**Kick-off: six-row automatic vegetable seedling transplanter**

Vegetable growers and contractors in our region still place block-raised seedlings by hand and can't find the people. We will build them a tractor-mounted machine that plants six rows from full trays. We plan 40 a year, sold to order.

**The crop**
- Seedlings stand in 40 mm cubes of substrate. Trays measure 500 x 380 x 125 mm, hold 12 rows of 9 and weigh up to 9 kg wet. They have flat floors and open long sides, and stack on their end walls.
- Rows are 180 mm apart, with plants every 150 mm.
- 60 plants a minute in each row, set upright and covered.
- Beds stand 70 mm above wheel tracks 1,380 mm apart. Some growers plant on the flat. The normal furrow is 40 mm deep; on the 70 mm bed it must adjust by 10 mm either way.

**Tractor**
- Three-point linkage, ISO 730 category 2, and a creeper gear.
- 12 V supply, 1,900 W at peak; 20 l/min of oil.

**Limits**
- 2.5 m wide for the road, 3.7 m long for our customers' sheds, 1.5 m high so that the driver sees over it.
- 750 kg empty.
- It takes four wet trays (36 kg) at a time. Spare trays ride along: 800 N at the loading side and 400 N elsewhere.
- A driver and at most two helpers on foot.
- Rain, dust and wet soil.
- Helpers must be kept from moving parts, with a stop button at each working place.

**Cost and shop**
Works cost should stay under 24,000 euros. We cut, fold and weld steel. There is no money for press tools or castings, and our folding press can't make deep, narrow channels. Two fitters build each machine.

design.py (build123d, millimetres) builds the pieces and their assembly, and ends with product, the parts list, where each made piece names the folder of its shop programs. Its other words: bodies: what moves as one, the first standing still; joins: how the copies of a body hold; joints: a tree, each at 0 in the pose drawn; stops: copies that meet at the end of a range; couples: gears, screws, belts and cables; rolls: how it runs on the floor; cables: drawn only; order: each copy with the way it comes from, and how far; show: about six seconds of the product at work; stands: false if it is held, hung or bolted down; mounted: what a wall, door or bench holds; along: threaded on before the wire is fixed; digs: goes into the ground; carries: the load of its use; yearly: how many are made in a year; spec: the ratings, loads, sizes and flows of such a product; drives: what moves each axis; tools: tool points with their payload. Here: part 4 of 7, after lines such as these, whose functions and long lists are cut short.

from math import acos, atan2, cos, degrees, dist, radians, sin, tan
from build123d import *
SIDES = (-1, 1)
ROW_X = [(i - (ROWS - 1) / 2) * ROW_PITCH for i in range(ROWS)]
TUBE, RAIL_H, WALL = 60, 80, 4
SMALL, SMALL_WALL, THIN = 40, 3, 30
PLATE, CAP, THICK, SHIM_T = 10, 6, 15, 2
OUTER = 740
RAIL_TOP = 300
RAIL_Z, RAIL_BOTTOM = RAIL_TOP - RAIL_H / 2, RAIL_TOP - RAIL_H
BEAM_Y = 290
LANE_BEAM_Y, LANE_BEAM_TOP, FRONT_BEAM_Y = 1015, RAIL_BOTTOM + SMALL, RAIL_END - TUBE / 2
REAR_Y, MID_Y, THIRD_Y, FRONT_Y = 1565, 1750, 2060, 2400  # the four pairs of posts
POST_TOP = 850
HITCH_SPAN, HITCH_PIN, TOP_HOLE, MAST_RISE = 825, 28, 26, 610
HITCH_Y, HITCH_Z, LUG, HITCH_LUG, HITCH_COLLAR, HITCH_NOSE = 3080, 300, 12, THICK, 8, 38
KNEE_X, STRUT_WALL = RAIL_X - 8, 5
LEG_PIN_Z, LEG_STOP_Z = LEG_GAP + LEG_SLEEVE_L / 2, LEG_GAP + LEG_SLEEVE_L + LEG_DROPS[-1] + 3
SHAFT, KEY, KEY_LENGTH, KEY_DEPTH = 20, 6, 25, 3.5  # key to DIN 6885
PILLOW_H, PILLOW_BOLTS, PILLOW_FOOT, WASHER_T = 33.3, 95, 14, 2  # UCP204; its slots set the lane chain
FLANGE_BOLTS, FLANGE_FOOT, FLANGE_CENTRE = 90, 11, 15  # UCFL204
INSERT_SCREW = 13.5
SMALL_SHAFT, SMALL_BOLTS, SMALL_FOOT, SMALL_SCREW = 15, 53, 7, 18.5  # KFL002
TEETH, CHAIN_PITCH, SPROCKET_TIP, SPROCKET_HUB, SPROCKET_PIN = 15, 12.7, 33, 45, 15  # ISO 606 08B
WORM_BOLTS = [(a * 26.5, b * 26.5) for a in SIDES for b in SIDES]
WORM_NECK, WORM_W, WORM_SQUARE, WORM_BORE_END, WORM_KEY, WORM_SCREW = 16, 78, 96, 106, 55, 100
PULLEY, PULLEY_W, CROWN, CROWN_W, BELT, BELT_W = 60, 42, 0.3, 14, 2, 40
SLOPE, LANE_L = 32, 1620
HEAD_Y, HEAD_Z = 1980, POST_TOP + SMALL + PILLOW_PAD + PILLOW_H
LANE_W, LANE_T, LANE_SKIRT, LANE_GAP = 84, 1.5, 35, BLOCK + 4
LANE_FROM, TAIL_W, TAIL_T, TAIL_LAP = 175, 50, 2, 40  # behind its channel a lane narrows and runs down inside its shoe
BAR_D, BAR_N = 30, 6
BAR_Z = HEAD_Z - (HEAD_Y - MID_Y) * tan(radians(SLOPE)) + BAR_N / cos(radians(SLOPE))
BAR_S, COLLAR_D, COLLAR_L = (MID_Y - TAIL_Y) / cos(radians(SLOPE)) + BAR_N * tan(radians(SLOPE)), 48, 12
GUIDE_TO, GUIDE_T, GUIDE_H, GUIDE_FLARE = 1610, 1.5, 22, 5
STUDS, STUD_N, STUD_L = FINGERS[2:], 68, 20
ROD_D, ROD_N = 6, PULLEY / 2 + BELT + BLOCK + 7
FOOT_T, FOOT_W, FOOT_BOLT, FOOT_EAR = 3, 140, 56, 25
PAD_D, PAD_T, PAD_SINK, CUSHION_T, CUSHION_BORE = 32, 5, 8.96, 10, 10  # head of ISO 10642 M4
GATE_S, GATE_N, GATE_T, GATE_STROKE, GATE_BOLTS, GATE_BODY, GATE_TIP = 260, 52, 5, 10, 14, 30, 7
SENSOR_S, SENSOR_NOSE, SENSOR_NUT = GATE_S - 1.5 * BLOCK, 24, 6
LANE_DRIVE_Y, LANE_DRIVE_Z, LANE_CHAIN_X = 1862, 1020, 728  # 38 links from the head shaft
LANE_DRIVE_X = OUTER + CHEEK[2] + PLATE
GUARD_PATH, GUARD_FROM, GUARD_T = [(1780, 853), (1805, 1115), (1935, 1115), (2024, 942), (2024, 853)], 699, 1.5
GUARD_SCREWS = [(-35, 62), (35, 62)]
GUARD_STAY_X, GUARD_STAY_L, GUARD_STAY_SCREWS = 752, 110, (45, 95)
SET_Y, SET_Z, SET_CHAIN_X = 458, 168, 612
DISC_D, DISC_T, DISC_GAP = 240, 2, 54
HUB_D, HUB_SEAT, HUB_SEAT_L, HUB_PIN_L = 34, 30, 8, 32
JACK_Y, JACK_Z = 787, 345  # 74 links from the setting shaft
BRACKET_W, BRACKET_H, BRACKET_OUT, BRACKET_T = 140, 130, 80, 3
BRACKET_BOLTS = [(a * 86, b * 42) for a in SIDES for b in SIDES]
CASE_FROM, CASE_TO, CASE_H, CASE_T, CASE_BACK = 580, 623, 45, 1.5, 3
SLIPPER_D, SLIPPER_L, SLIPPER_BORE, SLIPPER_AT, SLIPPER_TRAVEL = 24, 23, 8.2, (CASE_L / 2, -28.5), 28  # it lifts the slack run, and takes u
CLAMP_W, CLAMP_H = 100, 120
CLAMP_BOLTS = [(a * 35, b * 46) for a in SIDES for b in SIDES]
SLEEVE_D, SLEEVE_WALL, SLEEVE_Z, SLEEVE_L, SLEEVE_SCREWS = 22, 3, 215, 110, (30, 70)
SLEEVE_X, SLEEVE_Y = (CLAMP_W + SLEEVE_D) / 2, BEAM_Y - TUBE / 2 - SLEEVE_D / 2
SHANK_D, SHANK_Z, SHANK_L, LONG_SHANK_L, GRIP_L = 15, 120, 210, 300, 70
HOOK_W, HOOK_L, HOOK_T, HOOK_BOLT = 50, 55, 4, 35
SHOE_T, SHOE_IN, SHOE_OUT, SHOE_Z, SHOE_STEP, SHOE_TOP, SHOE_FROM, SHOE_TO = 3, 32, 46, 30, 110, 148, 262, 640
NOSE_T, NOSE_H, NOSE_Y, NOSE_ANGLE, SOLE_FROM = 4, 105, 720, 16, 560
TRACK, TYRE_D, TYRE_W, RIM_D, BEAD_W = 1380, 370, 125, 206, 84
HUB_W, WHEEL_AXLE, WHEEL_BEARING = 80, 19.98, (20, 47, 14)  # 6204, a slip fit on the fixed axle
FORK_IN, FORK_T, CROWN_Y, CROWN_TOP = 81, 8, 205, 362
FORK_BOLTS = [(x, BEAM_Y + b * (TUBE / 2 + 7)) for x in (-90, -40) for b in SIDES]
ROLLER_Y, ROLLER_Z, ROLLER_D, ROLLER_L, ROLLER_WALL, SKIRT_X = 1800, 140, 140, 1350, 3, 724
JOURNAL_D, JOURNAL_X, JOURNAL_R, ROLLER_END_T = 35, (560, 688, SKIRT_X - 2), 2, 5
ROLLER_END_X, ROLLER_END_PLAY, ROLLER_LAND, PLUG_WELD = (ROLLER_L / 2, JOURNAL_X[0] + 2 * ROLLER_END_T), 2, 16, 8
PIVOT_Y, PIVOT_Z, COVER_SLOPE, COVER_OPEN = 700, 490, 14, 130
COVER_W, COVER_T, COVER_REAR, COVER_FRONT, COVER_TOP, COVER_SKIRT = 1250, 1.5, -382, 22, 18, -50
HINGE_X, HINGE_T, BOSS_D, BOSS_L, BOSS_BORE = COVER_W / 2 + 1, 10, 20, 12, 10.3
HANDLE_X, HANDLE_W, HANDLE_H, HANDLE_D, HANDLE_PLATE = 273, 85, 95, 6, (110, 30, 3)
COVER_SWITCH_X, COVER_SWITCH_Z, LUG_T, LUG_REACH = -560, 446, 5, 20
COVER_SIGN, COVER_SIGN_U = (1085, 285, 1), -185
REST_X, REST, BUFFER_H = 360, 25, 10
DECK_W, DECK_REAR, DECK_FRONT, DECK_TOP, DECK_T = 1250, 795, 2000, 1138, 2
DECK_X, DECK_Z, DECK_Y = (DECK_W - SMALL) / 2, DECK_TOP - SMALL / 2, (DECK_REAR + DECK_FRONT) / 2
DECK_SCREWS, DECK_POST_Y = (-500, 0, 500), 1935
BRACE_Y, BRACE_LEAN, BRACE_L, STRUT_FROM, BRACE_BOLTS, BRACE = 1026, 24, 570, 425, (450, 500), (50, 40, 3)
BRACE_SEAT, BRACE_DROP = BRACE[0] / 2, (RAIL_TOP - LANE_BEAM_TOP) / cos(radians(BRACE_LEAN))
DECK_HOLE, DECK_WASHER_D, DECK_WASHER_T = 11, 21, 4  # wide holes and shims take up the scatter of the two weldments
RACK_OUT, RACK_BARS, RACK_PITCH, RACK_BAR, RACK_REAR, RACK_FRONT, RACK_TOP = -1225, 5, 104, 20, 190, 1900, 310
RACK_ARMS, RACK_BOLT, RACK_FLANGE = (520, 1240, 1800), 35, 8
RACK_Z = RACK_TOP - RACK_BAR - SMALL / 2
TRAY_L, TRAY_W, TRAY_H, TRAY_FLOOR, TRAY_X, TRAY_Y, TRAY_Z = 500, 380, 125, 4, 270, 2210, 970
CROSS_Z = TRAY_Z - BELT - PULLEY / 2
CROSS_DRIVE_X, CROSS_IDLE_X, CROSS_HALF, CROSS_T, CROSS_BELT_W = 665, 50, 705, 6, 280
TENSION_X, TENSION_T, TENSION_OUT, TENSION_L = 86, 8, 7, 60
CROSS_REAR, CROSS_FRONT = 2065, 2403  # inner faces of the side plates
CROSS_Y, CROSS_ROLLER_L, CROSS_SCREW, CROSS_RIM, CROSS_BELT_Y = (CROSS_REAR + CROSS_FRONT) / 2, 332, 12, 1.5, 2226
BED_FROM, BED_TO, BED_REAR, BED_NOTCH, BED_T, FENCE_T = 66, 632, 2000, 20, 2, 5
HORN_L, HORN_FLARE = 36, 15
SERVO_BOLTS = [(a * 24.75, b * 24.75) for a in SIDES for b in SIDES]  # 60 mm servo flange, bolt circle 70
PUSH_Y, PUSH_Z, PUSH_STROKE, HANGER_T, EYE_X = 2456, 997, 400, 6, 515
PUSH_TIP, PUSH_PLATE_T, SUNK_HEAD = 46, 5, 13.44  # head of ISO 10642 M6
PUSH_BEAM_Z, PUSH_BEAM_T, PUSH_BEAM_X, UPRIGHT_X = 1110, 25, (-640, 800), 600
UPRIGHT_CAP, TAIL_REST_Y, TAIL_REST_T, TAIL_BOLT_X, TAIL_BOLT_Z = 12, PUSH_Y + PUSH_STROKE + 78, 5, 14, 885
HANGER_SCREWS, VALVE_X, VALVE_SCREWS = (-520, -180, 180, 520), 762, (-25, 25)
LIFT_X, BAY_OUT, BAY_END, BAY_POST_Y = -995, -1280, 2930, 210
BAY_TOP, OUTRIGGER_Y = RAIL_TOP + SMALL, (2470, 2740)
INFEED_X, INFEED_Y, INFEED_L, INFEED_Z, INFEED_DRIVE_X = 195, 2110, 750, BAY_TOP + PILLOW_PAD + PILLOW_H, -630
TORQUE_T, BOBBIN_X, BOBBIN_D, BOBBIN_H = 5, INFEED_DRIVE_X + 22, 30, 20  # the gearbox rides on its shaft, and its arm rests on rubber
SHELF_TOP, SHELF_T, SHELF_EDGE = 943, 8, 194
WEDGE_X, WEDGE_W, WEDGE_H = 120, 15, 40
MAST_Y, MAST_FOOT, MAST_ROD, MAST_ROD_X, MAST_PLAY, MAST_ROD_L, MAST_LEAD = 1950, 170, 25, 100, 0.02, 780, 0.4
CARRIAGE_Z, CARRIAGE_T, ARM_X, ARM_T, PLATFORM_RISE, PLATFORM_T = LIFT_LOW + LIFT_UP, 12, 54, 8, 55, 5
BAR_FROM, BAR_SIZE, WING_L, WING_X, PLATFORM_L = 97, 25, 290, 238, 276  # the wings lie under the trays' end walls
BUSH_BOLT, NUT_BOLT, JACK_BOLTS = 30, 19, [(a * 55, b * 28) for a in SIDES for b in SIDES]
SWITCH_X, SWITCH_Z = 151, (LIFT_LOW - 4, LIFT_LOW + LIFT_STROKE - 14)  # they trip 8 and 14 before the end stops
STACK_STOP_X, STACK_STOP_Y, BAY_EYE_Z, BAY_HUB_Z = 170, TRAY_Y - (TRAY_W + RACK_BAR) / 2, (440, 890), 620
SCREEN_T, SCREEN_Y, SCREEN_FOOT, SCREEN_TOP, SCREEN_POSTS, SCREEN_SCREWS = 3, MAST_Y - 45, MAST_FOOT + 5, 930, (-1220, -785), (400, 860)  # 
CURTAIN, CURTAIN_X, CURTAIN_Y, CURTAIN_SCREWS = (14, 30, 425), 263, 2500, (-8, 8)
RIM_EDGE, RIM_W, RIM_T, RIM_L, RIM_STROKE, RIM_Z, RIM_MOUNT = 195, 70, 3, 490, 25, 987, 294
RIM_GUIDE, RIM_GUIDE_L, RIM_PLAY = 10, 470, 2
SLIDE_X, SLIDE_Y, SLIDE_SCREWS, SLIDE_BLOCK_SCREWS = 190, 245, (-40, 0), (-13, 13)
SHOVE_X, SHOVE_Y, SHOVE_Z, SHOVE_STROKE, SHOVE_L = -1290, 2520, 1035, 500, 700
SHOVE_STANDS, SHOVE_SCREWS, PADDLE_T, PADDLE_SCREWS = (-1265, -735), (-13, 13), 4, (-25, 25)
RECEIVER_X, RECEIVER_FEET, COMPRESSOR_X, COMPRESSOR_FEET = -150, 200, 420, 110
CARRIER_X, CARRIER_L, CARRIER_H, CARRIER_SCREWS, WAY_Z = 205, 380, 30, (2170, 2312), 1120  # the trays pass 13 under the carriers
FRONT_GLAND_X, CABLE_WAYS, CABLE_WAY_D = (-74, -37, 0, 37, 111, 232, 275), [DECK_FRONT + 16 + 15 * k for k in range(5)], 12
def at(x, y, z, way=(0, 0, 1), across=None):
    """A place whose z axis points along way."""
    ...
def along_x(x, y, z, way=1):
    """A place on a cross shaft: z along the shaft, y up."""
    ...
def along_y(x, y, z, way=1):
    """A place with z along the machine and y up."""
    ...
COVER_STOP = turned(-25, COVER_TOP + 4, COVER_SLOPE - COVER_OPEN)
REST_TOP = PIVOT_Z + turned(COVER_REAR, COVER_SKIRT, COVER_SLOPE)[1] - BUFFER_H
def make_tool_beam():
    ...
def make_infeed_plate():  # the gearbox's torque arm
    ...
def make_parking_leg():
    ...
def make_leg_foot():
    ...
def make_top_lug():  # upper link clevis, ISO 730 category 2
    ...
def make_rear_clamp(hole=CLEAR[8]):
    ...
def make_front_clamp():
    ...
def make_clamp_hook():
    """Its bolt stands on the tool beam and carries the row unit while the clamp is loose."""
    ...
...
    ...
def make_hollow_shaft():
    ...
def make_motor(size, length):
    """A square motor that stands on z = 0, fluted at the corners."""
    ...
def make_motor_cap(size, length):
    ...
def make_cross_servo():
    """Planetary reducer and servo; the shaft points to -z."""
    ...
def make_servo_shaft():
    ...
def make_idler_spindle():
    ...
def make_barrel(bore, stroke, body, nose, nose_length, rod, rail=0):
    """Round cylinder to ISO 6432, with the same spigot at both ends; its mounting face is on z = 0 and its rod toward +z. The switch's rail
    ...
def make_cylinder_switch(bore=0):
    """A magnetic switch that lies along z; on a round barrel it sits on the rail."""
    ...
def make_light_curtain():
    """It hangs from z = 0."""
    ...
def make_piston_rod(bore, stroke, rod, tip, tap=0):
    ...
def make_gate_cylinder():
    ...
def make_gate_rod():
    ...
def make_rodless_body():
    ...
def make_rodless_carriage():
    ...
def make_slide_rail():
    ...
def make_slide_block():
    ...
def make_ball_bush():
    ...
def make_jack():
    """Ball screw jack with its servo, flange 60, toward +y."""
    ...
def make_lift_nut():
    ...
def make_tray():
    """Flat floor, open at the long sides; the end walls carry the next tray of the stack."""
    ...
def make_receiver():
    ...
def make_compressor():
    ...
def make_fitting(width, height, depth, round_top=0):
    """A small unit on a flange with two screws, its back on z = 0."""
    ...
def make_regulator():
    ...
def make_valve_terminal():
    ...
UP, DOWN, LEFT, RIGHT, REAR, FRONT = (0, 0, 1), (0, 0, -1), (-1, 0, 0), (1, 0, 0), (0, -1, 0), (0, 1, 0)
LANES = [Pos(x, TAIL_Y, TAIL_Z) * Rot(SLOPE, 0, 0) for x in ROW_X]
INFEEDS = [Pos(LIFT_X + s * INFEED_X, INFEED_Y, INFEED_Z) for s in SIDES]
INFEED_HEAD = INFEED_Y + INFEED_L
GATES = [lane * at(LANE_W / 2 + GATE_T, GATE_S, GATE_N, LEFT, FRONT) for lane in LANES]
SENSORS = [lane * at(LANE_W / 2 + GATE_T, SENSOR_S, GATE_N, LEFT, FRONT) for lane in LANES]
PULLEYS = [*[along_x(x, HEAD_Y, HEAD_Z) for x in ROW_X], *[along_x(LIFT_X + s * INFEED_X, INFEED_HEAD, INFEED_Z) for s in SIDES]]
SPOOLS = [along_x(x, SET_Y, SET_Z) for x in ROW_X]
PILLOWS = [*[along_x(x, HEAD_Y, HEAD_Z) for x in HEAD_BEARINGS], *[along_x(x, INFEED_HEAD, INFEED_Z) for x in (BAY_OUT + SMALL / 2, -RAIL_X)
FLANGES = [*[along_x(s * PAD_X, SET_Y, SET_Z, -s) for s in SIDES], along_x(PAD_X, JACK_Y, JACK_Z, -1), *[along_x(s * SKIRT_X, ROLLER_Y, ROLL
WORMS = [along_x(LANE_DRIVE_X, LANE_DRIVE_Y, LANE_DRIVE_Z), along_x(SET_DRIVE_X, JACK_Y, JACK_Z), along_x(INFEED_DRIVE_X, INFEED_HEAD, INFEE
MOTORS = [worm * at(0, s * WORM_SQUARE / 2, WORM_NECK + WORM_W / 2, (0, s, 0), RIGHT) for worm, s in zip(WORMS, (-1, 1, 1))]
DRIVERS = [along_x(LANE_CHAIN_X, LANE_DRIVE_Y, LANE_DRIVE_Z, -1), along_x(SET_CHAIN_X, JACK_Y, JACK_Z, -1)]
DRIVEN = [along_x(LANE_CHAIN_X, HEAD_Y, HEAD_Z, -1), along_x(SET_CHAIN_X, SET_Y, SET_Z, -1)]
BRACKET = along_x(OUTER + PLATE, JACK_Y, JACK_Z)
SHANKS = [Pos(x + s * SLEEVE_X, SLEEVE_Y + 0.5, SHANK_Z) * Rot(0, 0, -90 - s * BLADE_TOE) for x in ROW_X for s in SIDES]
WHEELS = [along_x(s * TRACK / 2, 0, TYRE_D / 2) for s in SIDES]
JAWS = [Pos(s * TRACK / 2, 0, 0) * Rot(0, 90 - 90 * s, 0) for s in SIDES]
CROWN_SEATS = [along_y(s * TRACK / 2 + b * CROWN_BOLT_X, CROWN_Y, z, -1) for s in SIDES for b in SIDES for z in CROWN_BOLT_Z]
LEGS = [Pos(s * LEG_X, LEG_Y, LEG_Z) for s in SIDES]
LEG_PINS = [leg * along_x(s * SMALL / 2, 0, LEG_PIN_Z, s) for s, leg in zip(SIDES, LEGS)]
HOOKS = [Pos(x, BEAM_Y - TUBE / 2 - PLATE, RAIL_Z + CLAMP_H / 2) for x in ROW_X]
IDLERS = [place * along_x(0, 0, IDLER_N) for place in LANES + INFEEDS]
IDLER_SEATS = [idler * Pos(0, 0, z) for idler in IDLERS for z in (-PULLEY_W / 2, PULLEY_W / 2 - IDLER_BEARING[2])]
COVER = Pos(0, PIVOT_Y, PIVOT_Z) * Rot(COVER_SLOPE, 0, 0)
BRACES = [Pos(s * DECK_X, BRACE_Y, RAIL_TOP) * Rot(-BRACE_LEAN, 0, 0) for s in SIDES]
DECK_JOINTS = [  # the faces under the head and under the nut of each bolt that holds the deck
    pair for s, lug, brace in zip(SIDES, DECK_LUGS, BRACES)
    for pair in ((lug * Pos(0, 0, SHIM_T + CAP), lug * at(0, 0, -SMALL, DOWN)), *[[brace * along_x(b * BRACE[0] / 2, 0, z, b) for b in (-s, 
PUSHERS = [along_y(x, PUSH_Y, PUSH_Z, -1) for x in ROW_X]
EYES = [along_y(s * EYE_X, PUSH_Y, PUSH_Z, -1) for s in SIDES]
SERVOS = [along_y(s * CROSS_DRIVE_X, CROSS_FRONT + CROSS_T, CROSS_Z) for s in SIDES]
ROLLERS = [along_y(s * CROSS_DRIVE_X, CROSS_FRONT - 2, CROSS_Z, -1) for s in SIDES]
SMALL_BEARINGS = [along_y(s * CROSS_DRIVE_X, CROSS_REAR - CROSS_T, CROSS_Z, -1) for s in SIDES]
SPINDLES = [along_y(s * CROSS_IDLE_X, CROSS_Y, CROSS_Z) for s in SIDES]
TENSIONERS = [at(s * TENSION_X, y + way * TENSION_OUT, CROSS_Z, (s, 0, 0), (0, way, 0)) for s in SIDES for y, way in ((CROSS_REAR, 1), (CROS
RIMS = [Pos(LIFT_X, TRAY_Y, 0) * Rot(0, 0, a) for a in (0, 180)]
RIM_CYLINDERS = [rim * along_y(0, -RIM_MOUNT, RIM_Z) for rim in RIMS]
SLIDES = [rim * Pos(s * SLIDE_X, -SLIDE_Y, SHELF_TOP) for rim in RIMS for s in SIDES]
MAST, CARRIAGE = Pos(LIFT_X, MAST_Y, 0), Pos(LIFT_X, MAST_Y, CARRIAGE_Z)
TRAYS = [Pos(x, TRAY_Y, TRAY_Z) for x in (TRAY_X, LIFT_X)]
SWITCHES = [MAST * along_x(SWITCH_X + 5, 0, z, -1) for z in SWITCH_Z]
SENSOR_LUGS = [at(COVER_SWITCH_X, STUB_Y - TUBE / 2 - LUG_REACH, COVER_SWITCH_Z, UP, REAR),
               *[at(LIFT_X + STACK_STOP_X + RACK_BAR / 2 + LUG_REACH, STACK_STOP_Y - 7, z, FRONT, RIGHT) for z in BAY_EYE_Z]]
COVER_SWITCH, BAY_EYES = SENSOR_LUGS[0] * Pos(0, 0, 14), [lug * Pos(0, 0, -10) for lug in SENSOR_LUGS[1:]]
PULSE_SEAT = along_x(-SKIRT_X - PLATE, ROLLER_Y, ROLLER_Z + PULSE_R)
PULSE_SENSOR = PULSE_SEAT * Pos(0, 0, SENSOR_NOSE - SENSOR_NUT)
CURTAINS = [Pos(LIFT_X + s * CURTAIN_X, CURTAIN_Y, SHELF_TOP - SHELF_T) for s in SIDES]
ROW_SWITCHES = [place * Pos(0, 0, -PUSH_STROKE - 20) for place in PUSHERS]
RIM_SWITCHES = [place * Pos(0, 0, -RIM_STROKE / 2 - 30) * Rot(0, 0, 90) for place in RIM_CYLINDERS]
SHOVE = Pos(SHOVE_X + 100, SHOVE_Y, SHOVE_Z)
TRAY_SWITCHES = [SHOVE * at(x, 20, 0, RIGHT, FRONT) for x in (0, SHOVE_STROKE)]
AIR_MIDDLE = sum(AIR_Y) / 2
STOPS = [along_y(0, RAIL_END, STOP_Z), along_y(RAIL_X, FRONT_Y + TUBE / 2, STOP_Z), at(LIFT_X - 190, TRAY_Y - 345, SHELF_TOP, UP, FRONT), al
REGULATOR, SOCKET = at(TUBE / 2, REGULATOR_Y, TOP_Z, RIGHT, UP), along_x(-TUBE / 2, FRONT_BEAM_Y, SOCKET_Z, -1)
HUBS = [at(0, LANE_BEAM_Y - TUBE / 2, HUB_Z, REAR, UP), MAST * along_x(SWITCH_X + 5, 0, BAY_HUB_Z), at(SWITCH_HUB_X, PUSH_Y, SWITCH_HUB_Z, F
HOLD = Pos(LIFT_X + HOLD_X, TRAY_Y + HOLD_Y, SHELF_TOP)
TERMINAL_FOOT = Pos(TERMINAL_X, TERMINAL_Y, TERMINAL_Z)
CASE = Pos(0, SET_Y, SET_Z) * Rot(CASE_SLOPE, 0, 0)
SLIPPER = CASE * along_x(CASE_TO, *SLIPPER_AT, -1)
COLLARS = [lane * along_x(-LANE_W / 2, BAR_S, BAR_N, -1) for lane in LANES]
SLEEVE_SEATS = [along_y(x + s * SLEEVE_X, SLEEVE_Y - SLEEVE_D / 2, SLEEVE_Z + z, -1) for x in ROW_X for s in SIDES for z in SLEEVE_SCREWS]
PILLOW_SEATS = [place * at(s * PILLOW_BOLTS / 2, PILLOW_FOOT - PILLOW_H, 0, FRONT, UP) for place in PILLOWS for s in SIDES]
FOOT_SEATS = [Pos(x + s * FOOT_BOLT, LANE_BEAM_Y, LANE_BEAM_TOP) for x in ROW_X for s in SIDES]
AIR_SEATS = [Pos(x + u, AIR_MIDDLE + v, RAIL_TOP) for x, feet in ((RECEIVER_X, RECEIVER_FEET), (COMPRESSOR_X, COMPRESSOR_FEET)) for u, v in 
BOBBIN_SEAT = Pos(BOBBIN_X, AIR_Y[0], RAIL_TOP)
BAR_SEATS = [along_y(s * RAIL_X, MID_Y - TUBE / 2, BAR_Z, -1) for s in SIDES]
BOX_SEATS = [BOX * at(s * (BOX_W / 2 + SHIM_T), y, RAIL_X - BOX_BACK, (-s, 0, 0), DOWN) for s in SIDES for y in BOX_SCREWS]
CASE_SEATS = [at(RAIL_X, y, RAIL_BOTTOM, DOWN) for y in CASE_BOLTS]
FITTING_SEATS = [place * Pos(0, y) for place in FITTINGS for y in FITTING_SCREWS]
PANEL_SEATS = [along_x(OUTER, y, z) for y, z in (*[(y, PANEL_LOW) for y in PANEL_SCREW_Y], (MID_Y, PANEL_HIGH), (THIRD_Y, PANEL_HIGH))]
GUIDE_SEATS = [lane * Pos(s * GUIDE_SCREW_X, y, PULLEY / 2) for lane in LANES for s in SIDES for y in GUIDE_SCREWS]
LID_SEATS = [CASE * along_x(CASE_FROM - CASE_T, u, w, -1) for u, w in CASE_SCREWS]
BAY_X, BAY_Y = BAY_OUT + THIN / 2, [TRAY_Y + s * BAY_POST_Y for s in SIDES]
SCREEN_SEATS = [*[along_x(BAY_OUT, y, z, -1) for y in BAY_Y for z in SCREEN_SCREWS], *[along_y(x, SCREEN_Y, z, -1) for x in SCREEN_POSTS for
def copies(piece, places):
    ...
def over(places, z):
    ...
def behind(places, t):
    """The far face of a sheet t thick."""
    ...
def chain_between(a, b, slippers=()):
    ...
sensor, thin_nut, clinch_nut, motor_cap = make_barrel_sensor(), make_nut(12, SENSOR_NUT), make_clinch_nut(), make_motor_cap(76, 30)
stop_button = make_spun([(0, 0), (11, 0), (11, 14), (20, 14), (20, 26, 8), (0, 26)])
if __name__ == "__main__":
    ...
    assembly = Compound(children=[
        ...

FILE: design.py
        *copies(make_top_lug(), [Pos(s * (TUBE + LUG) / 2, HITCH_Y, HITCH_Z + MAST_RISE) for s in SIDES]),  # Top lug
        *copies(make_hinge_lug(), [Pos(s * (HINGE_X + HINGE_T / 2), PIVOT_Y, PIVOT_Z) for s in SIDES]),  # Hinge lug
        *copies(make_deck_post(), [Pos(s * (DECK_X + SHIM_T), DECK_POST_Y, POST_TOP) for s in SIDES]),  # Deck post
        *copies(make_deck_lug(), [Pos(s * (DECK_W / 2 + SHIM_T + CAP / 2), DECK_POST_Y, DECK_Z) for s in SIDES]),  # Deck lug
        *copies(make_brace_channel(), [brace * Rot(0, 0, 180) * Pos(0, -BRACE_SEAT, 0) for brace in BRACES]),  # Brace channel
        Pos(0, CROSS_REAR, CROSS_Z) * make_rear_cross_plate(),  # Rear cross plate-1
        Pos(0, CROSS_FRONT, CROSS_Z) * make_front_cross_plate(),  # Front cross plate-1
        *copies(make_tension_lug(), TENSIONERS),  # Tension lug
        Pos(-CROSS_HALF - 2, CROSS_FRONT - 0.5, 0) * Rot(0, 0, -HORN_FLARE) * make_entry_horn(),  # Entry horn-1
        *copies(make_slider_bed(), [Pos(s * (BED_FROM + BED_TO) / 2, CROSS_FRONT, TRAY_Z - BELT) for s in SIDES]),  # Slider bed
        *copies(make_tray_fence(), [Pos(s * (BED_FROM + BED_TO) / 2, BED_REAR, TRAY_Z - BELT) for s in SIDES]),  # Tray fence
        *copies(make_upright(), [Pos(s * UPRIGHT_X, FRONT_Y + (TUBE + SMALL) / 2, POST_TOP - TUBE) for s in SIDES]),  # Upright
        *copies(make_upright_cap(), [Pos(s * UPRIGHT_X, FRONT_Y + (TUBE + SMALL) / 2, PUSH_BEAM_Z - SMALL / 2 - UPRIGHT_CAP) for s in SIDES]),  # Upright cap
        *copies(make_outrigger(), [along_x(BAY_OUT + SMALL, y, BAY_TOP - SMALL / 2) for y in OUTRIGGER_Y]),  # Outrigger
        along_y(BAY_OUT + SMALL / 2, BAY_Y[0] + THIN / 2, BAY_TOP - SMALL / 2) * make_bay_rail(),  # Bay rail-1
        Pos(LIFT_X, 0, 0) * make_left_infeed_guide(),  # Left infeed guide-1
        Pos(LIFT_X, 0, 0) * make_right_infeed_guide(),  # Right infeed guide-1
        *copies(make_infeed_channel(), INFEEDS),  # Infeed channel
        *copies(make_infeed_saddle(), [place * Pos(0, y - INFEED_Y) for y in OUTRIGGER_Y for place in INFEEDS]),  # Infeed saddle
        *copies(make_pulley_guard(), [place * Pos(0, INFEED_L) for place in INFEEDS]),  # Pulley guard
        MAST * Pos(0, 0, MAST_FOOT) * make_mast_base(),  # Mast base-1
        Pos(-OUTER, MAST_Y, 0) * make_mast_hanger(),  # Mast hanger-1
        *copies(make_guard_post(), [Pos(x, SCREEN_Y + RACK_BAR / 2, MAST_FOOT) for x in SCREEN_POSTS]),  # Guard post
        Pos(BAY_X, BAY_Y[0], MAST_FOOT) * make_rear_bay_post(),  # Rear bay post-1
        Pos(BAY_X, BAY_Y[1], BAY_TOP) * make_front_bay_post(),  # Front bay post-1
        along_y(BAY_X, BAY_Y[0] + THIN / 2, 780) * make_bay_tie(),  # Bay tie-1
        *copies(make_shelf_post(), [Pos(THIN / 2 - OUTER, y, POST_TOP) for y in (BAY_Y[0] - 4, BAY_Y[1])]),  # Shelf post
        MAST * Pos(SWITCH_X, 0, 0) * make_switch_bar(),  # Switch bar-1
        *copies(make_stack_stop(), [Pos(LIFT_X + s * STACK_STOP_X, STACK_STOP_Y, MAST_FOOT) for s in SIDES]),  # Stack stop
        Pos(LIFT_X, TRAY_Y, SHELF_TOP) * make_rear_shelf(),  # Rear shelf-1
        Pos(LIFT_X, TRAY_Y, SHELF_TOP) * make_front_shelf(),  # Front shelf-1
        *copies(make_shelf_wedge(), [Pos(LIFT_X + s * WEDGE_X, TRAY_Y + SHELF_EDGE, SHELF_TOP - SHELF_T) for s in SIDES]),  # Shelf wedge
        *copies(make_cylinder_lug(), RIM_CYLINDERS),  # Cylinder lug
        *copies(make_pusher_stand(), [along_y(x, SHOVE_Y + 20, SHOVE_Z) for x in SHOVE_STANDS]),  # Pusher stand
        *copies(make_rack_pad(), [along_x(-OUTER, y, RACK_Z, -1) for y in RACK_ARMS]),  # Rack pad
        *copies(make_rivet_nut(8, WALL), [*FOOT_SEATS, *AIR_SEATS, BOBBIN_SEAT]),  # Large rivet nut
        *copies(make_rivet_nut(6, WALL), BAR_SEATS + BOX_SEATS + CASE_SEATS),  # Rivet nut
        *copies(make_rivet_nut(5, WALL), FITTING_SEATS[:4] + FITTING_SEATS[6:8] + FITTING_SEATS[10:14] + PANEL_SEATS),  # Small rivet nut
        *copies(make_rivet_nut(5, STRUT_WALL), FITTING_SEATS[8:10]),  # Strut rivet nut
        *copies(make_rivet_nut(5, SMALL_WALL), SCREEN_SEATS),  # Bay rivet nut
        *copies(make_parking_leg(), LEGS),  # Parking leg
        *copies(make_leg_foot(), LEGS),  # Leg foot
        *copies(make_round(6, SPROCKET_HUB, 3.6), [leg * along_x(-SPROCKET_HUB / 2, 0, LEG_STOP_Z) for leg in LEGS]),  # Leg stop pin
        *copies(make_leg_pin(), LEG_PINS),  # Leg pin

        *copies(make_pillow_block(), PILLOWS),  # Pillow block
        *copies(make_insert(SHAFT, 29.6, -12.7, 18.3, INSERT_SCREW), PILLOWS),  # Pillow insert
        *copies(make_set_screw(6, 6), [place * at(0, SHAFT / 2 + 6, INSERT_SCREW, FRONT) for place in PILLOWS]),  # Pillow set screw
        *copies(make_round(20, WASHER_T, 10.5), PILLOW_SEATS),  # Pillow washer
        *copies(make_hex_bolt(10, 30), over(PILLOW_SEATS, WASHER_T)),  # Pillow bolt
        *copies(make_flange_bearing(FLANGE_BOLTS, 10, FLANGE_FOOT, 60, 25, 29.7), FLANGES),  # Flange bearing
        *copies(make_insert(SHAFT, 29.6, -12.7, 18.3, INSERT_SCREW), [place * Pos(0, 0, FLANGE_CENTRE) for place in FLANGES]),  # Flange insert
        *copies(make_set_screw(6, 6), [place * at(0, SHAFT / 2 + 6, FLANGE_CENTRE + INSERT_SCREW, FRONT) for place in FLANGES]),  # Flange set screw
        *copies(make_hex_bolt(10, 25), [place * Pos(s * FLANGE_BOLTS / 2, 0, FLANGE_FOOT) for place in FLANGES for s in SIDES]),  # Flange bolt
        along_x(-ROLLER_L / 2, ROLLER_Y, ROLLER_Z) * make_roller_tube(),  # Roller tube-1
        *copies(make_roller_end(), [along_x(s * x, ROLLER_Y, ROLLER_Z, -s) for x in ROLLER_END_X for s in SIDES]),  # Roller end
        *copies(make_roller_shaft(), [along_x(s * JOURNAL_X[0], ROLLER_Y, ROLLER_Z, s) for s in SIDES]),  # Roller shaft
        along_x(1 - JOURNAL_X[1], ROLLER_Y, ROLLER_Z) * make_pulse_ring(),  # Pulse ring-1
        PULSE_SENSOR * sensor,  # Pulse sensor-1
        *copies(thin_nut, [PULSE_SEAT * Pos(0, 0, z) for z in (PLATE, -SENSOR_NUT)]),  # Pulse sensor nut

        Pos(0, BEAM_Y, RAIL_Z) * make_tool_beam(),  # Tool beam-1
        *copies(make_cover_rest(), [Pos(s * REST_X, BEAM_Y + (TUBE + REST) / 2, REST_TOP) for s in SIDES]),  # Cover rest
        *copies(make_buffer(), [Pos(s * REST_X, BEAM_Y + (TUBE + REST) / 2, REST_TOP) for s in SIDES]),  # Buffer
        *copies(make_rear_clamp(), [Pos(x, BEAM_Y - TUBE / 2, RAIL_Z) for x in ROW_X]),  # Rear clamp
        *copies(make_front_clamp(), [Pos(x, BEAM_Y + TUBE / 2 + PLATE, RAIL_Z) for x in ROW_X]),  # Front clamp
        *copies(make_hex_bolt(8, 80), [along_y(x + u, BEAM_Y - TUBE / 2 - PLATE, RAIL_Z + v, -1) for x in ROW_X for u, v in CLAMP_BOLTS]),  # Clamp bolt
        *copies(make_clamp_hook(), HOOKS),  # Clamp hook
        *copies(make_hex_bolt(6, 30), [hook * Pos(0, HOOK_BOLT, 30 - (CLAMP_H - RAIL_H) / 2) for hook in HOOKS]),  # Hook bolt
        *copies(make_sleeve(), [Pos(x + s * SLEEVE_X, SLEEVE_Y, SLEEVE_Z) for x in ROW_X for s in SIDES]),  # Sleeve
        *copies(make_nut(6, 5.2), SLEEVE_SEATS),  # Sleeve nut
        *copies(make_hex_bolt(6, 12), over(SLEEVE_SEATS, 12 - 0.5 - (SLEEVE_D - SHANK_D) / 2)),  # Shank bolt
        *copies(make_shank(), SHANKS[1:-1]),  # Shank
        *copies(make_long_shank(), [SHANKS[0], SHANKS[-1]]),  # Long shank
        SHANKS[0] * Pos(0, 0, LONG_SHANK_L) * make_grip(),  # Left grip-1
        SHANKS[-1] * Pos(0, 0, LONG_SHANK_L) * make_grip(),  # Right grip-1
        *copies(make_covering_blade(), [shank * Pos(SHANK_D / 2, 0, 0) for shank in SHANKS]),  # Covering blade
        *copies(make_left_shoe_cheek(), [Pos(x, SHOE_FROM, 0) for x in ROW_X]),  # Left shoe cheek
        *copies(make_right_shoe_cheek(), [Pos(x, SHOE_FROM, 0) for x in ROW_X]),  # Right shoe cheek
        *copies(make_shoe_nose(), [Pos(x, SHOE_TO, SHOE_Z + NOSE_H / 2) * Rot(0, 90 - 90 * s, 0) for x in ROW_X for s in SIDES]),  # Shoe nose
        *copies(make_shoe_sole(), [Pos(x, SOLE_FROM, SHOE_Z) for x in ROW_X]),  # Shoe sole

        *copies(make_fork_crown(), [Pos(s * TRACK / 2, CROWN_Y, 0) for s in SIDES]),  # Fork crown
        *copies(make_fork_mount(), [Pos(s * TRACK / 2, CROWN_Y + PLATE, 0) for s in SIDES]),  # Fork mount
        *copies(make_round(20, WASHER_T, 10.5), CROWN_SEATS),  # Crown washer
        *copies(make_hex_bolt(10, 25), over(CROWN_SEATS, WASHER_T)),  # Crown bolt
        *copies(make_fork_leg(), [Pos(s * TRACK / 2 + b * (FORK_IN + FORK_T / 2), 0, TYRE_D / 2) for s in SIDES for b in SIDES]),  # Fork leg
        *copies(make_upper_fork_jaw(), [Pos(0, 0, RAIL_TOP + PLATE / 2) * jaw for jaw in JAWS]),  # Upper fork jaw
        *copies(make_lower_fork_jaw(), [Pos(0, 0, RAIL_BOTTOM - SHIM_T - PLATE / 2) * jaw for jaw in JAWS]),  # Lower fork jaw
        *copies(make_jaw_packer(), [Pos(0, 0, RAIL_BOTTOM - SHIM_T / 2) * jaw for jaw in JAWS]),  # Jaw packer
        *copies(make_hex_bolt(10, 110), [Pos(s * (TRACK / 2 + x), y, RAIL_TOP + PLATE) for s in SIDES for x, y in FORK_BOLTS]),  # Fork bolt
        WHEELS[0] * make_tyre(blocks=True),  # Block tyre-1
        WHEELS[1] * make_tyre(blocks=False),  # Rib tyre-1
        WHEELS[0] * make_rim(),  # Black rim-1
        WHEELS[1] * make_rim(),  # Red rim-1
        *copies(make_round(47, 14, 29.2), [wheel * Pos(0, 0, z) for wheel in WHEELS for z in (-HUB_W / 2, HUB_W / 2 - 14)]),  # Wheel bearing outer
        *copies(make_round(28.6, 14, 20), [wheel * Pos(0, 0, z) for wheel in WHEELS for z in (-HUB_W / 2, HUB_W / 2 - 14)]),  # Wheel bearing inner
        *copies(make_inner_spacer(), [wheel * Pos(0, 0, 14 - HUB_W / 2) for wheel in WHEELS]),  # Inner spacer
        *copies(make_outer_spacer(), [wheel * Pos(0, 0, z) for wheel in WHEELS for z in (-FORK_IN, HUB_W / 2)]),  # Outer spacer

        *copies(make_wheel_axle(), WHEELS),  # Wheel axle
        *copies(make_hex_bolt(10, 25), [wheel * at(0, 0, s * (FORK_IN + FORK_T), (0, 0, s)) for wheel in WHEELS for s in SIDES]),  # Axle bolt

        *copies(make_lane_channel(), LANES),  # Lane channel
        *copies(make_tail_plate(), [lane * Pos(s * (TAIL_W - TAIL_T) / 2, 0, 0) for lane in LANES for s in SIDES]),  # Tail plate
        *copies(make_lane_foot(), [Pos(x, LANE_BEAM_Y, LANE_BEAM_TOP) for x in ROW_X]),  # Lane foot
        *copies(make_hex_bolt(8, 20), [place * Rot(0, 0, 90) for place in over(FOOT_SEATS, FOOT_T)]),  # Foot bolt
        *copies(make_lane_collar(), COLLARS),  # Lane collar
        *copies(make_set_screw(6, 10), [collar * at(0, BAR_D / 2 + 10, COLLAR_L / 2, FRONT) for collar in COLLARS]),  # Collar set screw
        *copies(make_left_lane_guide(), over(LANES, PULLEY / 2)),  # Left lane guide
        *copies(make_lane_guide(), over(LANES, PULLEY / 2)),  # Lane guide
        *copies(make_round(5, STUD_L), [lane * along_x(s * LANE_GAP / 2, y, STUD_N, s) for lane in LANES for s in SIDES for y in STUDS]),  # Guide stud
        *copies(make_left_top_rod(), [lane * Pos((ROD_D - LANE_GAP) / 2, 0, ROD_N) for lane in LANES]),  # Left top rod
        *copies(make_top_rod(), [lane * Pos((LANE_GAP - ROD_D) / 2, 0, ROD_N) for lane in LANES]),  # Top rod
        *copies(clinch_nut, behind(GUIDE_SEATS, LANE_T)),  # Guide nut
        *copies(make_button_screw(4, 6), over(GUIDE_SEATS, GUIDE_T)),  # Guide screw
        *copies(make_idler(), IDLERS),  # Idler
        *copies(make_round(28, 8, 17.7), IDLER_SEATS),  # Idler bearing outer
        *copies(make_round(17.1, 8, 12), IDLER_SEATS),  # Idler bearing inner
        *copies(make_idler_axle(), IDLERS),  # Idler axle
        *copies(make_button_screw(6, 12), [idler * at(0, 0, s * TAIL_W / 2, (0, 0, s)) for idler in IDLERS for s in SIDES]),  # Idler bolt
        *copies(make_belt(LANE_L, BELT_W), LANES),  # Lane belt
        *copies(make_gate_plate(), [lane * Pos(LANE_W / 2, 0, 0) for lane in LANES]),  # Gate plate
        *copies(make_gate_cylinder(), GATES),  # Gate cylinder
        *copies(make_gate_rod(), GATES),  # Gate rod
        *copies(make_gate_pad(), over(GATES, GATE_TIP)),  # Gate pad
        *copies(make_sunk_screw(4, 10), over(GATES, GATE_TIP + PAD_T)),  # Pad screw
        *copies(make_gate_cushion(), over(GATES, GATE_TIP + PAD_T)),  # Gate cushion
        *copies(make_cap_screw(4, 35), [gate * at(s * GATE_BOLTS, 0, -GATE_BODY, DOWN) for gate in GATES for s in SIDES]),  # Gate screw
        *copies(sensor, SENSORS),  # Block sensor
        *copies(thin_nut, over(SENSORS, GATE_T) + over(SENSORS, -SENSOR_NUT)),  # Sensor nut
        along_x(0, MID_Y, BAR_Z) * make_lane_bar(),  # Lane bar-1
        *copies(make_tube_plug(), [along_x(s * OUTER, MID_Y, BAR_Z, s) for s in SIDES]),  # Tube plug
        *copies(make_hex_bolt(6, 50), BAR_SEATS),  # Bar bolt
        along_x(0, HEAD_Y, HEAD_Z) * make_head_shaft(),  # Head shaft-1
        *copies(make_pulley(), PULLEYS),  # Pulley
        *copies(make_set_screw(6, 16), [place * at(0, SHAFT / 2 + 16, 0, FRONT) for place in PULLEYS]),  # Pulley set screw

        along_x(0, SET_Y, SET_Z) * make_setting_shaft(),  # Setting shaft-1
        *copies(make_disc_hub(), SPOOLS),  # Disc hub
        *copies(make_setting_disc(), [spool * Pos(0, 0, z) for spool in SPOOLS for z in (-DISC_GAP / 2 - DISC_T, DISC_GAP / 2)]),  # Setting disc
        *copies(make_foam_ring(), [spool * at(0, 0, s * DISC_GAP / 2, (0, 0, -s), (-s, 0, 0)) * Rot(0, 0, a) for spool in SPOOLS for a in (0, 180) for s in SIDES]),  # Foam ring
        *copies(make_round(6, HUB_PIN_L, 3.6), [spool * at(-HUB_PIN_L / 2, 0, 0, RIGHT) for spool in SPOOLS]),  # Hub pin

        WORMS[0] * make_worm_case(),  # Lane gearbox-1
        WORMS[1] * make_worm_case(),  # Setting gearbox-1
        WORMS[2] * make_worm_case(),  # Infeed gearbox-1
        WORMS[0] * make_hollow_shaft(),  # Lane output-1
        WORMS[1] * make_hollow_shaft(),  # Setting output-1
        WORMS[2] * make_hollow_shaft(),  # Infeed output-1
        MOTORS[0] * make_motor(76, 72),  # Lane motor-1
        MOTORS[1] * make_motor_cap(74, 10),  # Setting flange-1
        MOTORS[1] * Pos(0, 0, 10) * make_motor(72, 104),  # Setting servo-1
        MOTORS[2] * make_motor(76, 72),  # Infeed motor-1
        MOTORS[0] * Pos(0, 0, 72) * motor_cap,  # Lane motor cap-1
        MOTORS[1] * Pos(0, 0, 114) * make_motor_cap(74, 16),  # Setting encoder-1
        MOTORS[2] * Pos(0, 0, 72) * motor_cap,  # Infeed motor cap-1
        *copies(make_hex_bolt(6, 20), [WORMS[0] * at(x, y, -PLATE, DOWN) for x, y in WORM_BOLTS]),  # Gearbox bolt
        *copies(make_cap_screw(6, 16), [worm * at(x, y, -t, DOWN) for worm, t in zip(WORMS[1:], (BRACKET_T, TORQUE_T)) for x, y in WORM_BOLTS]),  # Gearbox screw
        Pos(INFEED_DRIVE_X, INFEED_HEAD, INFEED_Z) * make_infeed_plate(),  # Infeed plate-1
        BOBBIN_SEAT * make_bobbin(),  # Bobbin-1
        BOBBIN_SEAT * Pos(0, 0, BOBBIN_H + TORQUE_T) * make_hex_bolt(8, 12),  # Bobbin bolt-1
        *copies(make_set_screw(5, 5), [worm * at(SHAFT / 2 + 5, 0, WORM_SCREW, RIGHT) for worm in WORMS]),  # Output set screw
        along_x(0, LANE_DRIVE_Y, LANE_DRIVE_Z) * make_lane_stub(),  # Lane stub-1
        along_x(0, JACK_Y, JACK_Z) * make_jackshaft(),  # Jackshaft-1
        along_x(0, INFEED_HEAD, INFEED_Z) * make_infeed_shaft(),  # Infeed shaft-1
        *copies(make_key(), [*[worm * Pos(0, 0, WORM_KEY) for worm in WORMS], *[place * Pos(0, 0, 10) for place in DRIVERS]]),  # Key
        *copies(make_sprocket(keyed=True), DRIVERS),  # Drive sprocket
        *copies(make_set_screw(6, 12), [place * at(SHAFT / 2 + 12, 0, SPROCKET_PIN, RIGHT) for place in DRIVERS]),  # Sprocket set screw
        *copies(make_sprocket(keyed=False), DRIVEN),  # Driven sprocket
        *copies(make_round(6, SPROCKET_HUB, 3.6), [place * at(-SPROCKET_HUB / 2, 0, SPROCKET_PIN, RIGHT) for place in DRIVEN]),  # Spring pin
        chain_between(DRIVERS[0], DRIVEN[0]),  # Lane chain-1
        chain_between(DRIVEN[1], DRIVERS[1], [SLIPPER_AT]),  # Setting chain-1
        SLIPPER * make_chain_slipper(),  # Chain slipper-1
        SLIPPER * at(0, 0, -CASE_BACK, DOWN) * make_hex_bolt(8, 40),  # Slipper bolt-1
        SLIPPER * Pos(0, 0, SLIPPER_L) * make_lock_nut(),  # Slipper nut-1
        BRACKET * make_drive_bracket(),  # Drive bracket-1
        BRACKET * Pos(0, BRACKET_H / 2, 0) * make_bracket_lid(),  # Bracket lid-1
        *copies(make_hex_bolt(6, 12), [BRACKET * Pos(x, y, BRACKET_T) * Rot(0, 0, 90) for x, y in BRACKET_BOLTS]),  # Bracket bolt
        Pos(GUARD_FROM, 0, 0) * make_guard_band(),  # Guard band-1
        Pos(LANE_DRIVE_X, 0, 0) * make_guard_side(),  # Guard side-1
        Pos(GUARD_FROM, 0, 0) * make_guard_back(),  # Guard back-1
        *copies(make_button_screw(5, 10), [*[WORMS[0] * Pos(y, z, GUARD_T) for y, z in GUARD_SCREWS], *[GUARD_STAY * along_y(0, 0, z, -1) for z in GUARD_STAY_SCREWS]]),  # Guard screw
        CASE * Pos(CASE_FROM, 0, 0) * make_case_band(),  # Case band-1
        CASE * Pos(CASE_FROM, 0, 0) * make_case_side(),  # Case side-1
        Pos(CASE_TO, SET_Y, SET_Z) * make_case_back(),  # Case back-1
        CASE * make_case_lid(),  # Case lid-1
        *copies(make_hex_bolt(6, 16), over(CASE_SEATS, CASE_BACK)),  # Case bolt
        *copies(clinch_nut, behind(LID_SEATS, CASE_T)),  # Lid nut
        *copies(make_button_screw(4, 6), over(LID_SEATS, CASE_T)),  # Lid screw

        COVER * make_cover(),  # Cover-1
        COVER * Pos(0, COVER_SIGN_U, COVER_TOP) * make_cover_sign(),  # Cover sign-1
        *copies(make_hinge_boss(), [along_x(s * (COVER_W / 2 - COVER_T), PIVOT_Y, PIVOT_Z, -s) for s in SIDES]),  # Hinge boss
        *copies(make_handle_plate(), [COVER * Pos(s * HANDLE_X, COVER_REAR, COVER_SKIRT + 7 + HANDLE_PLATE[1] / 2) for s in SIDES]),  # Handle plate
        *copies(make_handle(), [COVER * Pos(s * HANDLE_X, COVER_REAR - HANDLE_PLATE[2] - HANDLE_D / 2, COVER_SKIRT + 7) for s in SIDES]),  # Handle
        COVER_SWITCH * sensor,  # Cover switch-1
        *copies(thin_nut, [SENSOR_LUGS[0] * Pos(0, 0, z) for z in (LUG_T, -SENSOR_NUT)]),  # Cover switch nut
        *copies(make_hex_bolt(10, 25), [along_x(s * (HINGE_X + HINGE_T), PIVOT_Y, PIVOT_Z, s) for s in SIDES]),  # Pivot bolt
        *copies(make_cap_screw(8, 25), [along_x(s * (HINGE_X + HINGE_T), PIVOT_Y + COVER_STOP[0], PIVOT_Z + COVER_STOP[1], s) for s in SIDES]),  # Cover stop

        *copies(make_cross_roller(), ROLLERS),  # Cross roller
        *copies(make_set_screw(6, 20), [roller * at(0, 26, CROSS_SCREW, FRONT) for roller in ROLLERS]),  # Roller set screw
        *copies(make_cross_servo(), SERVOS),  # Cross servo
        *copies(make_servo_shaft(), SERVOS),  # Servo shaft
        *copies(make_cap_screw(5, 16), [servo * Pos(x, y, 8) for servo in SERVOS for x, y in SERVO_BOLTS]),  # Servo screw
        *copies(make_flange_bearing(SMALL_BOLTS, 6, SMALL_FOOT, 38, 15, 22.1), SMALL_BEARINGS),  # Small bearing
        *copies(make_insert(SMALL_SHAFT, 22, 1, 22, SMALL_SCREW), SMALL_BEARINGS),  # Small insert
        *copies(make_set_screw(4, 4), [place * at(0, SMALL_SHAFT / 2 + 3.99, SMALL_SCREW, FRONT) for place in SMALL_BEARINGS]),  # Small set screw
        *copies(make_cap_screw(6, 14), [place * Pos(s * SMALL_BOLTS / 2, 0, SMALL_FOOT) for place in SMALL_BEARINGS for s in SIDES]),  # Small bearing screw
        *copies(make_idler_spindle(), SPINDLES),  # Idle spindle
        *copies(make_round(PULLEY, 310, 15.1), [place * Pos(0, 0, -155) for place in SPINDLES]),  # Idle roller
        *copies(make_hex_bolt(8, 20), [place * at(0, 0, s * (CROSS_FRONT - CROSS_Y + CROSS_T), (0, 0, s)) for place in SPINDLES for s in SIDES]),  # Spindle bolt
        *copies(make_hex_bolt(6, TENSION_L), over(TENSIONERS, CROSS_IDLE_X + SMALL_SHAFT / 2 + TENSION_L - TENSION_X)),  # Tension screw
        *copies(make_nut(6, 5.2), over(TENSIONERS, TENSION_T)),  # Tension nut
        *copies(make_belt(CROSS_DRIVE_X - CROSS_IDLE_X, CROSS_BELT_W, PULLEY), [Pos(s * CROSS_IDLE_X, CROSS_BELT_Y, CROSS_Z) * Rot(0, 0, -90 * s) for s in SIDES]),  # Cross belt
        *copies(make_tray(), TRAYS),  # Tray

        Pos(0, PUSH_Y + PUSH_BEAM_T / 2, PUSH_BEAM_Z) * make_pusher_beam(),  # Pusher beam-1
        *copies(make_hex_bolt(8, 50), [Pos(s * UPRIGHT_X, PUSH_Y + PUSH_BEAM_T / 2, PUSH_BEAM_Z + SMALL / 2) for s in SIDES]),  # Upright bolt
        Pos(0, PUSH_Y, PUSH_Z) * make_pusher_hanger(),  # Pusher hanger-1
        *copies(make_cap_screw(6, 20), [along_y(x, PUSH_Y - HANGER_T, PUSH_BEAM_Z, -1) for x in HANGER_SCREWS]),  # Hanger screw
        Pos(0, TAIL_REST_Y, PUSH_Z) * make_tail_rest(),  # Tail rest-1
        *copies(make_hex_bolt(8, 16), [along_y(s * TAIL_BOLT_X, TAIL_REST_Y, TAIL_BOLT_Z, -1) for s in SIDES]),  # Tail bolt
        *copies(make_barrel(25, PUSH_STROKE, 70, 22, 22, 10), PUSHERS),  # Row cylinder
        *copies(make_cylinder_switch(25), ROW_SWITCHES),  # Row switch
        *copies(make_piston_rod(25, PUSH_STROKE, 10, PUSH_TIP, tap=6), PUSHERS),  # Row rod
        *copies(make_nut(22, 10), [place * Pos(0, 0, HANGER_T) for place in PUSHERS]),  # Nose nut
        *copies(make_push_plate(), [place * Pos(0, 0, PUSH_TIP) for place in PUSHERS]),  # Push plate
        *copies(make_sunk_screw(6, 16), [place * Pos(0, 0, PUSH_TIP + PUSH_PLATE_T) for place in PUSHERS]),  # Rod screw
        *copies(sensor, EYES),  # Tray sensor
        *copies(thin_nut, over(EYES, HANGER_T) + over(EYES, -SENSOR_NUT)),  # Tray sensor nut
        along_y(VALVE_X, PUSH_Y, PUSH_BEAM_Z, -1) * make_valve_terminal(),  # Valve terminal-1
        *copies(make_cap_screw(5, 30), [along_y(VALVE_X + x, PUSH_Y - 18, PUSH_BEAM_Z, -1) for x in VALVE_SCREWS]),  # Valve screw

        *copies(make_belt(INFEED_L, BELT_W), INFEEDS),  # Infeed belt
        MAST * Pos(0, 0, MAST_FOOT) * make_jack(),  # Lift jack-1
        MAST * Pos(0, 0, MAST_FOOT + 21) * make_round(16, SHELF_TOP - SHELF_T - MAST_FOOT - 24),  # Lift screw-1
        CARRIAGE * Pos(0, 0, -CARRIAGE_T) * make_lift_nut(),  # Lift nut-1
        *copies(make_hex_bolt(8, 20), [MAST * Pos(x, y, MAST_FOOT + 10) for x, y in JACK_BOLTS]),  # Jack bolt
        *copies(make_cap_screw(5, 20), [CARRIAGE * at(s * NUT_BOLT, 0, -CARRIAGE_T - 10, DOWN) for s in SIDES]),  # Nut screw
        *copies(make_mast_rod(), [MAST * Pos(s * MAST_ROD_X, 0, MAST_FOOT) for s in SIDES]),  # Mast rod
        *copies(make_cap_screw(10, 25), [MAST * at(s * MAST_ROD_X, 0, MAST_FOOT - PLATE, DOWN) for s in SIDES]),  # Mast screw
        CARRIAGE * make_carriage(),  # Carriage-1
        *copies(make_lift_arm(), [CARRIAGE * Pos(s * ARM_X, 0, 0) for s in SIDES]),  # Lift arm
        Pos(LIFT_X, TRAY_Y, CARRIAGE_Z + PLATFORM_RISE) * make_platform(),  # Platform-1
        CARRIAGE * along_x(-WING_X - RACK_BAR / 2, BAR_FROM + BAR_SIZE / 2, PLATFORM_RISE - BAR_SIZE / 2) * make_platform_bar(),  # Platform bar-1
        *copies(make_platform_wing(), [CARRIAGE * along_y(s * WING_X, BAR_FROM + BAR_SIZE, PLATFORM_RISE - RACK_BAR / 2) for s in SIDES]),  # Platform wing
        *copies(make_ball_bush(), [CARRIAGE * Pos(s * MAST_ROD_X, 0, -CARRIAGE_T) for s in SIDES]),  # Ball bush
        *copies(make_cap_screw(6, 16), [CARRIAGE * at(s * MAST_ROD_X, b * BUSH_BOLT, -CARRIAGE_T - 8, DOWN) for s in SIDES for b in SIDES]),  # Bush screw
        *copies(sensor, SWITCHES),  # Lift switch
        *copies(thin_nut, over(SWITCHES, 5) + over(SWITCHES, -SENSOR_NUT)),  # Switch nut
        *copies(sensor, BAY_EYES),  # Bay eye
        *copies(thin_nut, over(SENSOR_LUGS[1:], LUG_T) + over(SENSOR_LUGS[1:], -SENSOR_NUT)),  # Bay eye nut
        *copies(make_light_curtain(), CURTAINS),  # Light curtain
        *copies(make_cap_screw(4, 16), [stick * Pos(0, y, SHELF_T) for stick in CURTAINS for y in CURTAIN_SCREWS]),  # Curtain screw
        Pos(BAY_OUT, 0, 0) * make_side_guard(),  # Side guard-1
        Pos(0, SCREEN_Y, 0) * make_rear_guard(),  # Rear guard-1
        *copies(make_button_screw(5, 16), over(SCREEN_SEATS, SCREEN_T)),  # Bay screw
        *copies(make_slide_rail(), SLIDES),  # Slide rail
        *copies(make_slide_block(), [slide * Pos(0, RIM_STROKE, 0) for slide in SLIDES]),  # Slide block
        *copies(make_cap_screw(4, 16), [slide * Pos(0, y, 7.2) for slide in SLIDES for y in SLIDE_SCREWS]),  # Slide screw
        *copies(make_rim_bar(), [rim * Pos(0, RIM_STROKE - RIM_EDGE, TRAY_Z) for rim in RIMS]),  # Rim bar
        *copies(make_rim_guide(), [rim * Pos(0, -(TRAY_W + RIM_GUIDE) / 2 - RIM_PLAY, TRAY_Z + RIM_GUIDE / 2) for rim in RIMS]),  # Rim guide
        *copies(make_button_screw(4, 8), [slide * Pos(x, RIM_STROKE, TRAY_Z - SHELF_TOP) for slide in SLIDES for x in SLIDE_BLOCK_SCREWS]),  # Rim screw
        *copies(make_barrel(16, RIM_STROKE, 60, 16, 18, 6, rail=90), RIM_CYLINDERS),  # Rim cylinder
        *copies(make_cylinder_switch(16), RIM_SWITCHES),  # Rim switch
        *copies(make_piston_rod(16, RIM_STROKE, 6, 38), [place * Pos(0, 0, RIM_STROKE) for place in RIM_CYLINDERS]),  # Rim rod
        *copies(make_nut(16, 8), [place * Pos(0, 0, 5) for place in RIM_CYLINDERS]),  # Rim nose nut
        *copies(make_nut(6, 3.2), [place * Pos(0, 0, RIM_MOUNT + RIM_STROKE - RIM_EDGE - RIM_W + z) for place in RIM_CYLINDERS for z in (-3.2, RIM_T)]),  # Rim rod nut
        Pos(SHOVE_X, SHOVE_Y, SHOVE_Z) * make_rodless_body(),  # Tray cylinder-1
        SHOVE * make_rodless_carriage(),  # Tray cylinder slide-1
        *copies(make_cylinder_switch(), TRAY_SWITCHES),  # Tray switch
        *copies(make_cap_screw(6, 16), [along_y(x, SHOVE_Y + 28, SHOVE_Z + z) for x in SHOVE_STANDS for z in SHOVE_SCREWS]),  # Stand screw
        SHOVE * Pos(0, 0, 35) * make_paddle(),  # Paddle-1
        *copies(make_cap_screw(5, 12), [SHOVE * Pos(x, 0, 35 + PADDLE_T) for x in PADDLE_SCREWS]),  # Paddle screw

        Pos(RECEIVER_X, AIR_MIDDLE, RAIL_TOP) * make_receiver(),  # Receiver-1
        Pos(COMPRESSOR_X, AIR_MIDDLE, RAIL_TOP) * make_compressor(),  # Compressor-1
        *copies(make_hex_bolt(8, 20), over(AIR_SEATS, 5)),  # Air bolt
        *copies(make_fitting(50, 60, 50), STOPS),  # Stop box
        *copies(stop_button, over(STOPS, 50)),  # Stop button
        HOLD * make_fitting(50, 60, 50),  # Button box-1
        HOLD * Pos(0, 0, 50) * make_spun([(0, 0), (11, 0), (11, 8), (16, 8), (16, 16, 2), (0, 16)]),  # Infeed button-1
        REGULATOR * make_regulator(),  # Regulator-1
        SOCKET * make_fitting(50, 60, 30, 36),  # Supply socket-1
        *copies(make_fitting(50, 64, 28), HUBS),  # Sensor hub
        *copies(make_cap_screw(5, 16), over(FITTING_SEATS, 4)),  # Fitting screw

        Pos(0, DECK_REAR + SMALL / 2, DECK_Z) * make_deck_rear(),  # Deck rear-1
        Pos(0, DECK_FRONT - SMALL / 2, DECK_Z) * Rot(0, 0, 180) * make_deck_front(),  # Deck front-1
        Pos(-DECK_X, DECK_Y, DECK_Z) * Rot(0, 0, -90) * make_left_deck_side(),  # Left deck side-1
        Pos(DECK_X, DECK_Y, DECK_Z) * Rot(0, 0, 90) * make_right_deck_side(),  # Right deck side-1
        along_x(SMALL - DECK_W / 2, DECK_Y, DECK_Z) * make_deck_joist(),  # Deck joist-1
        *copies(make_brace_strut(), BRACES),  # Brace strut
        *copies(make_crush_sleeve(), [place for s, brace in zip(SIDES, BRACES) for place in (along_x(s * DECK_W / 2, DECK_POST_Y, DECK_Z, -s), *[brace * along_x(-SMALL / 2, 0, z) for z in BRACE_BOLTS])]),  # Crush sleeve
        *copies(make_carrier(), [along_y(s * CARRIER_X, DECK_FRONT, DECK_TOP - CARRIER_H / 2) for s in SIDES]),  # Carrier
        *copies(make_cable_bush(), [along_x(s * (CARRIER_X - SMALL / 2), y, WAY_Z, s) for s in SIDES for y in CABLE_WAYS]),  # Cable bush
        *copies(make_gusset(), [Pos(s * CARRIER_X, DECK_FRONT, DECK_TOP) for s in SIDES]),  # Gusset
        TERMINAL_FOOT * make_terminal_bracket(),  # Terminal bracket-1
        *copies(make_hex_bolt(8, 80), over([head for head, _ in DECK_JOINTS], DECK_WASHER_T)),  # Deck bolt
        *copies(make_round(DECK_WASHER_D, DECK_WASHER_T, 8.4), [face for pair in DECK_JOINTS for face in pair]),  # Deck washer
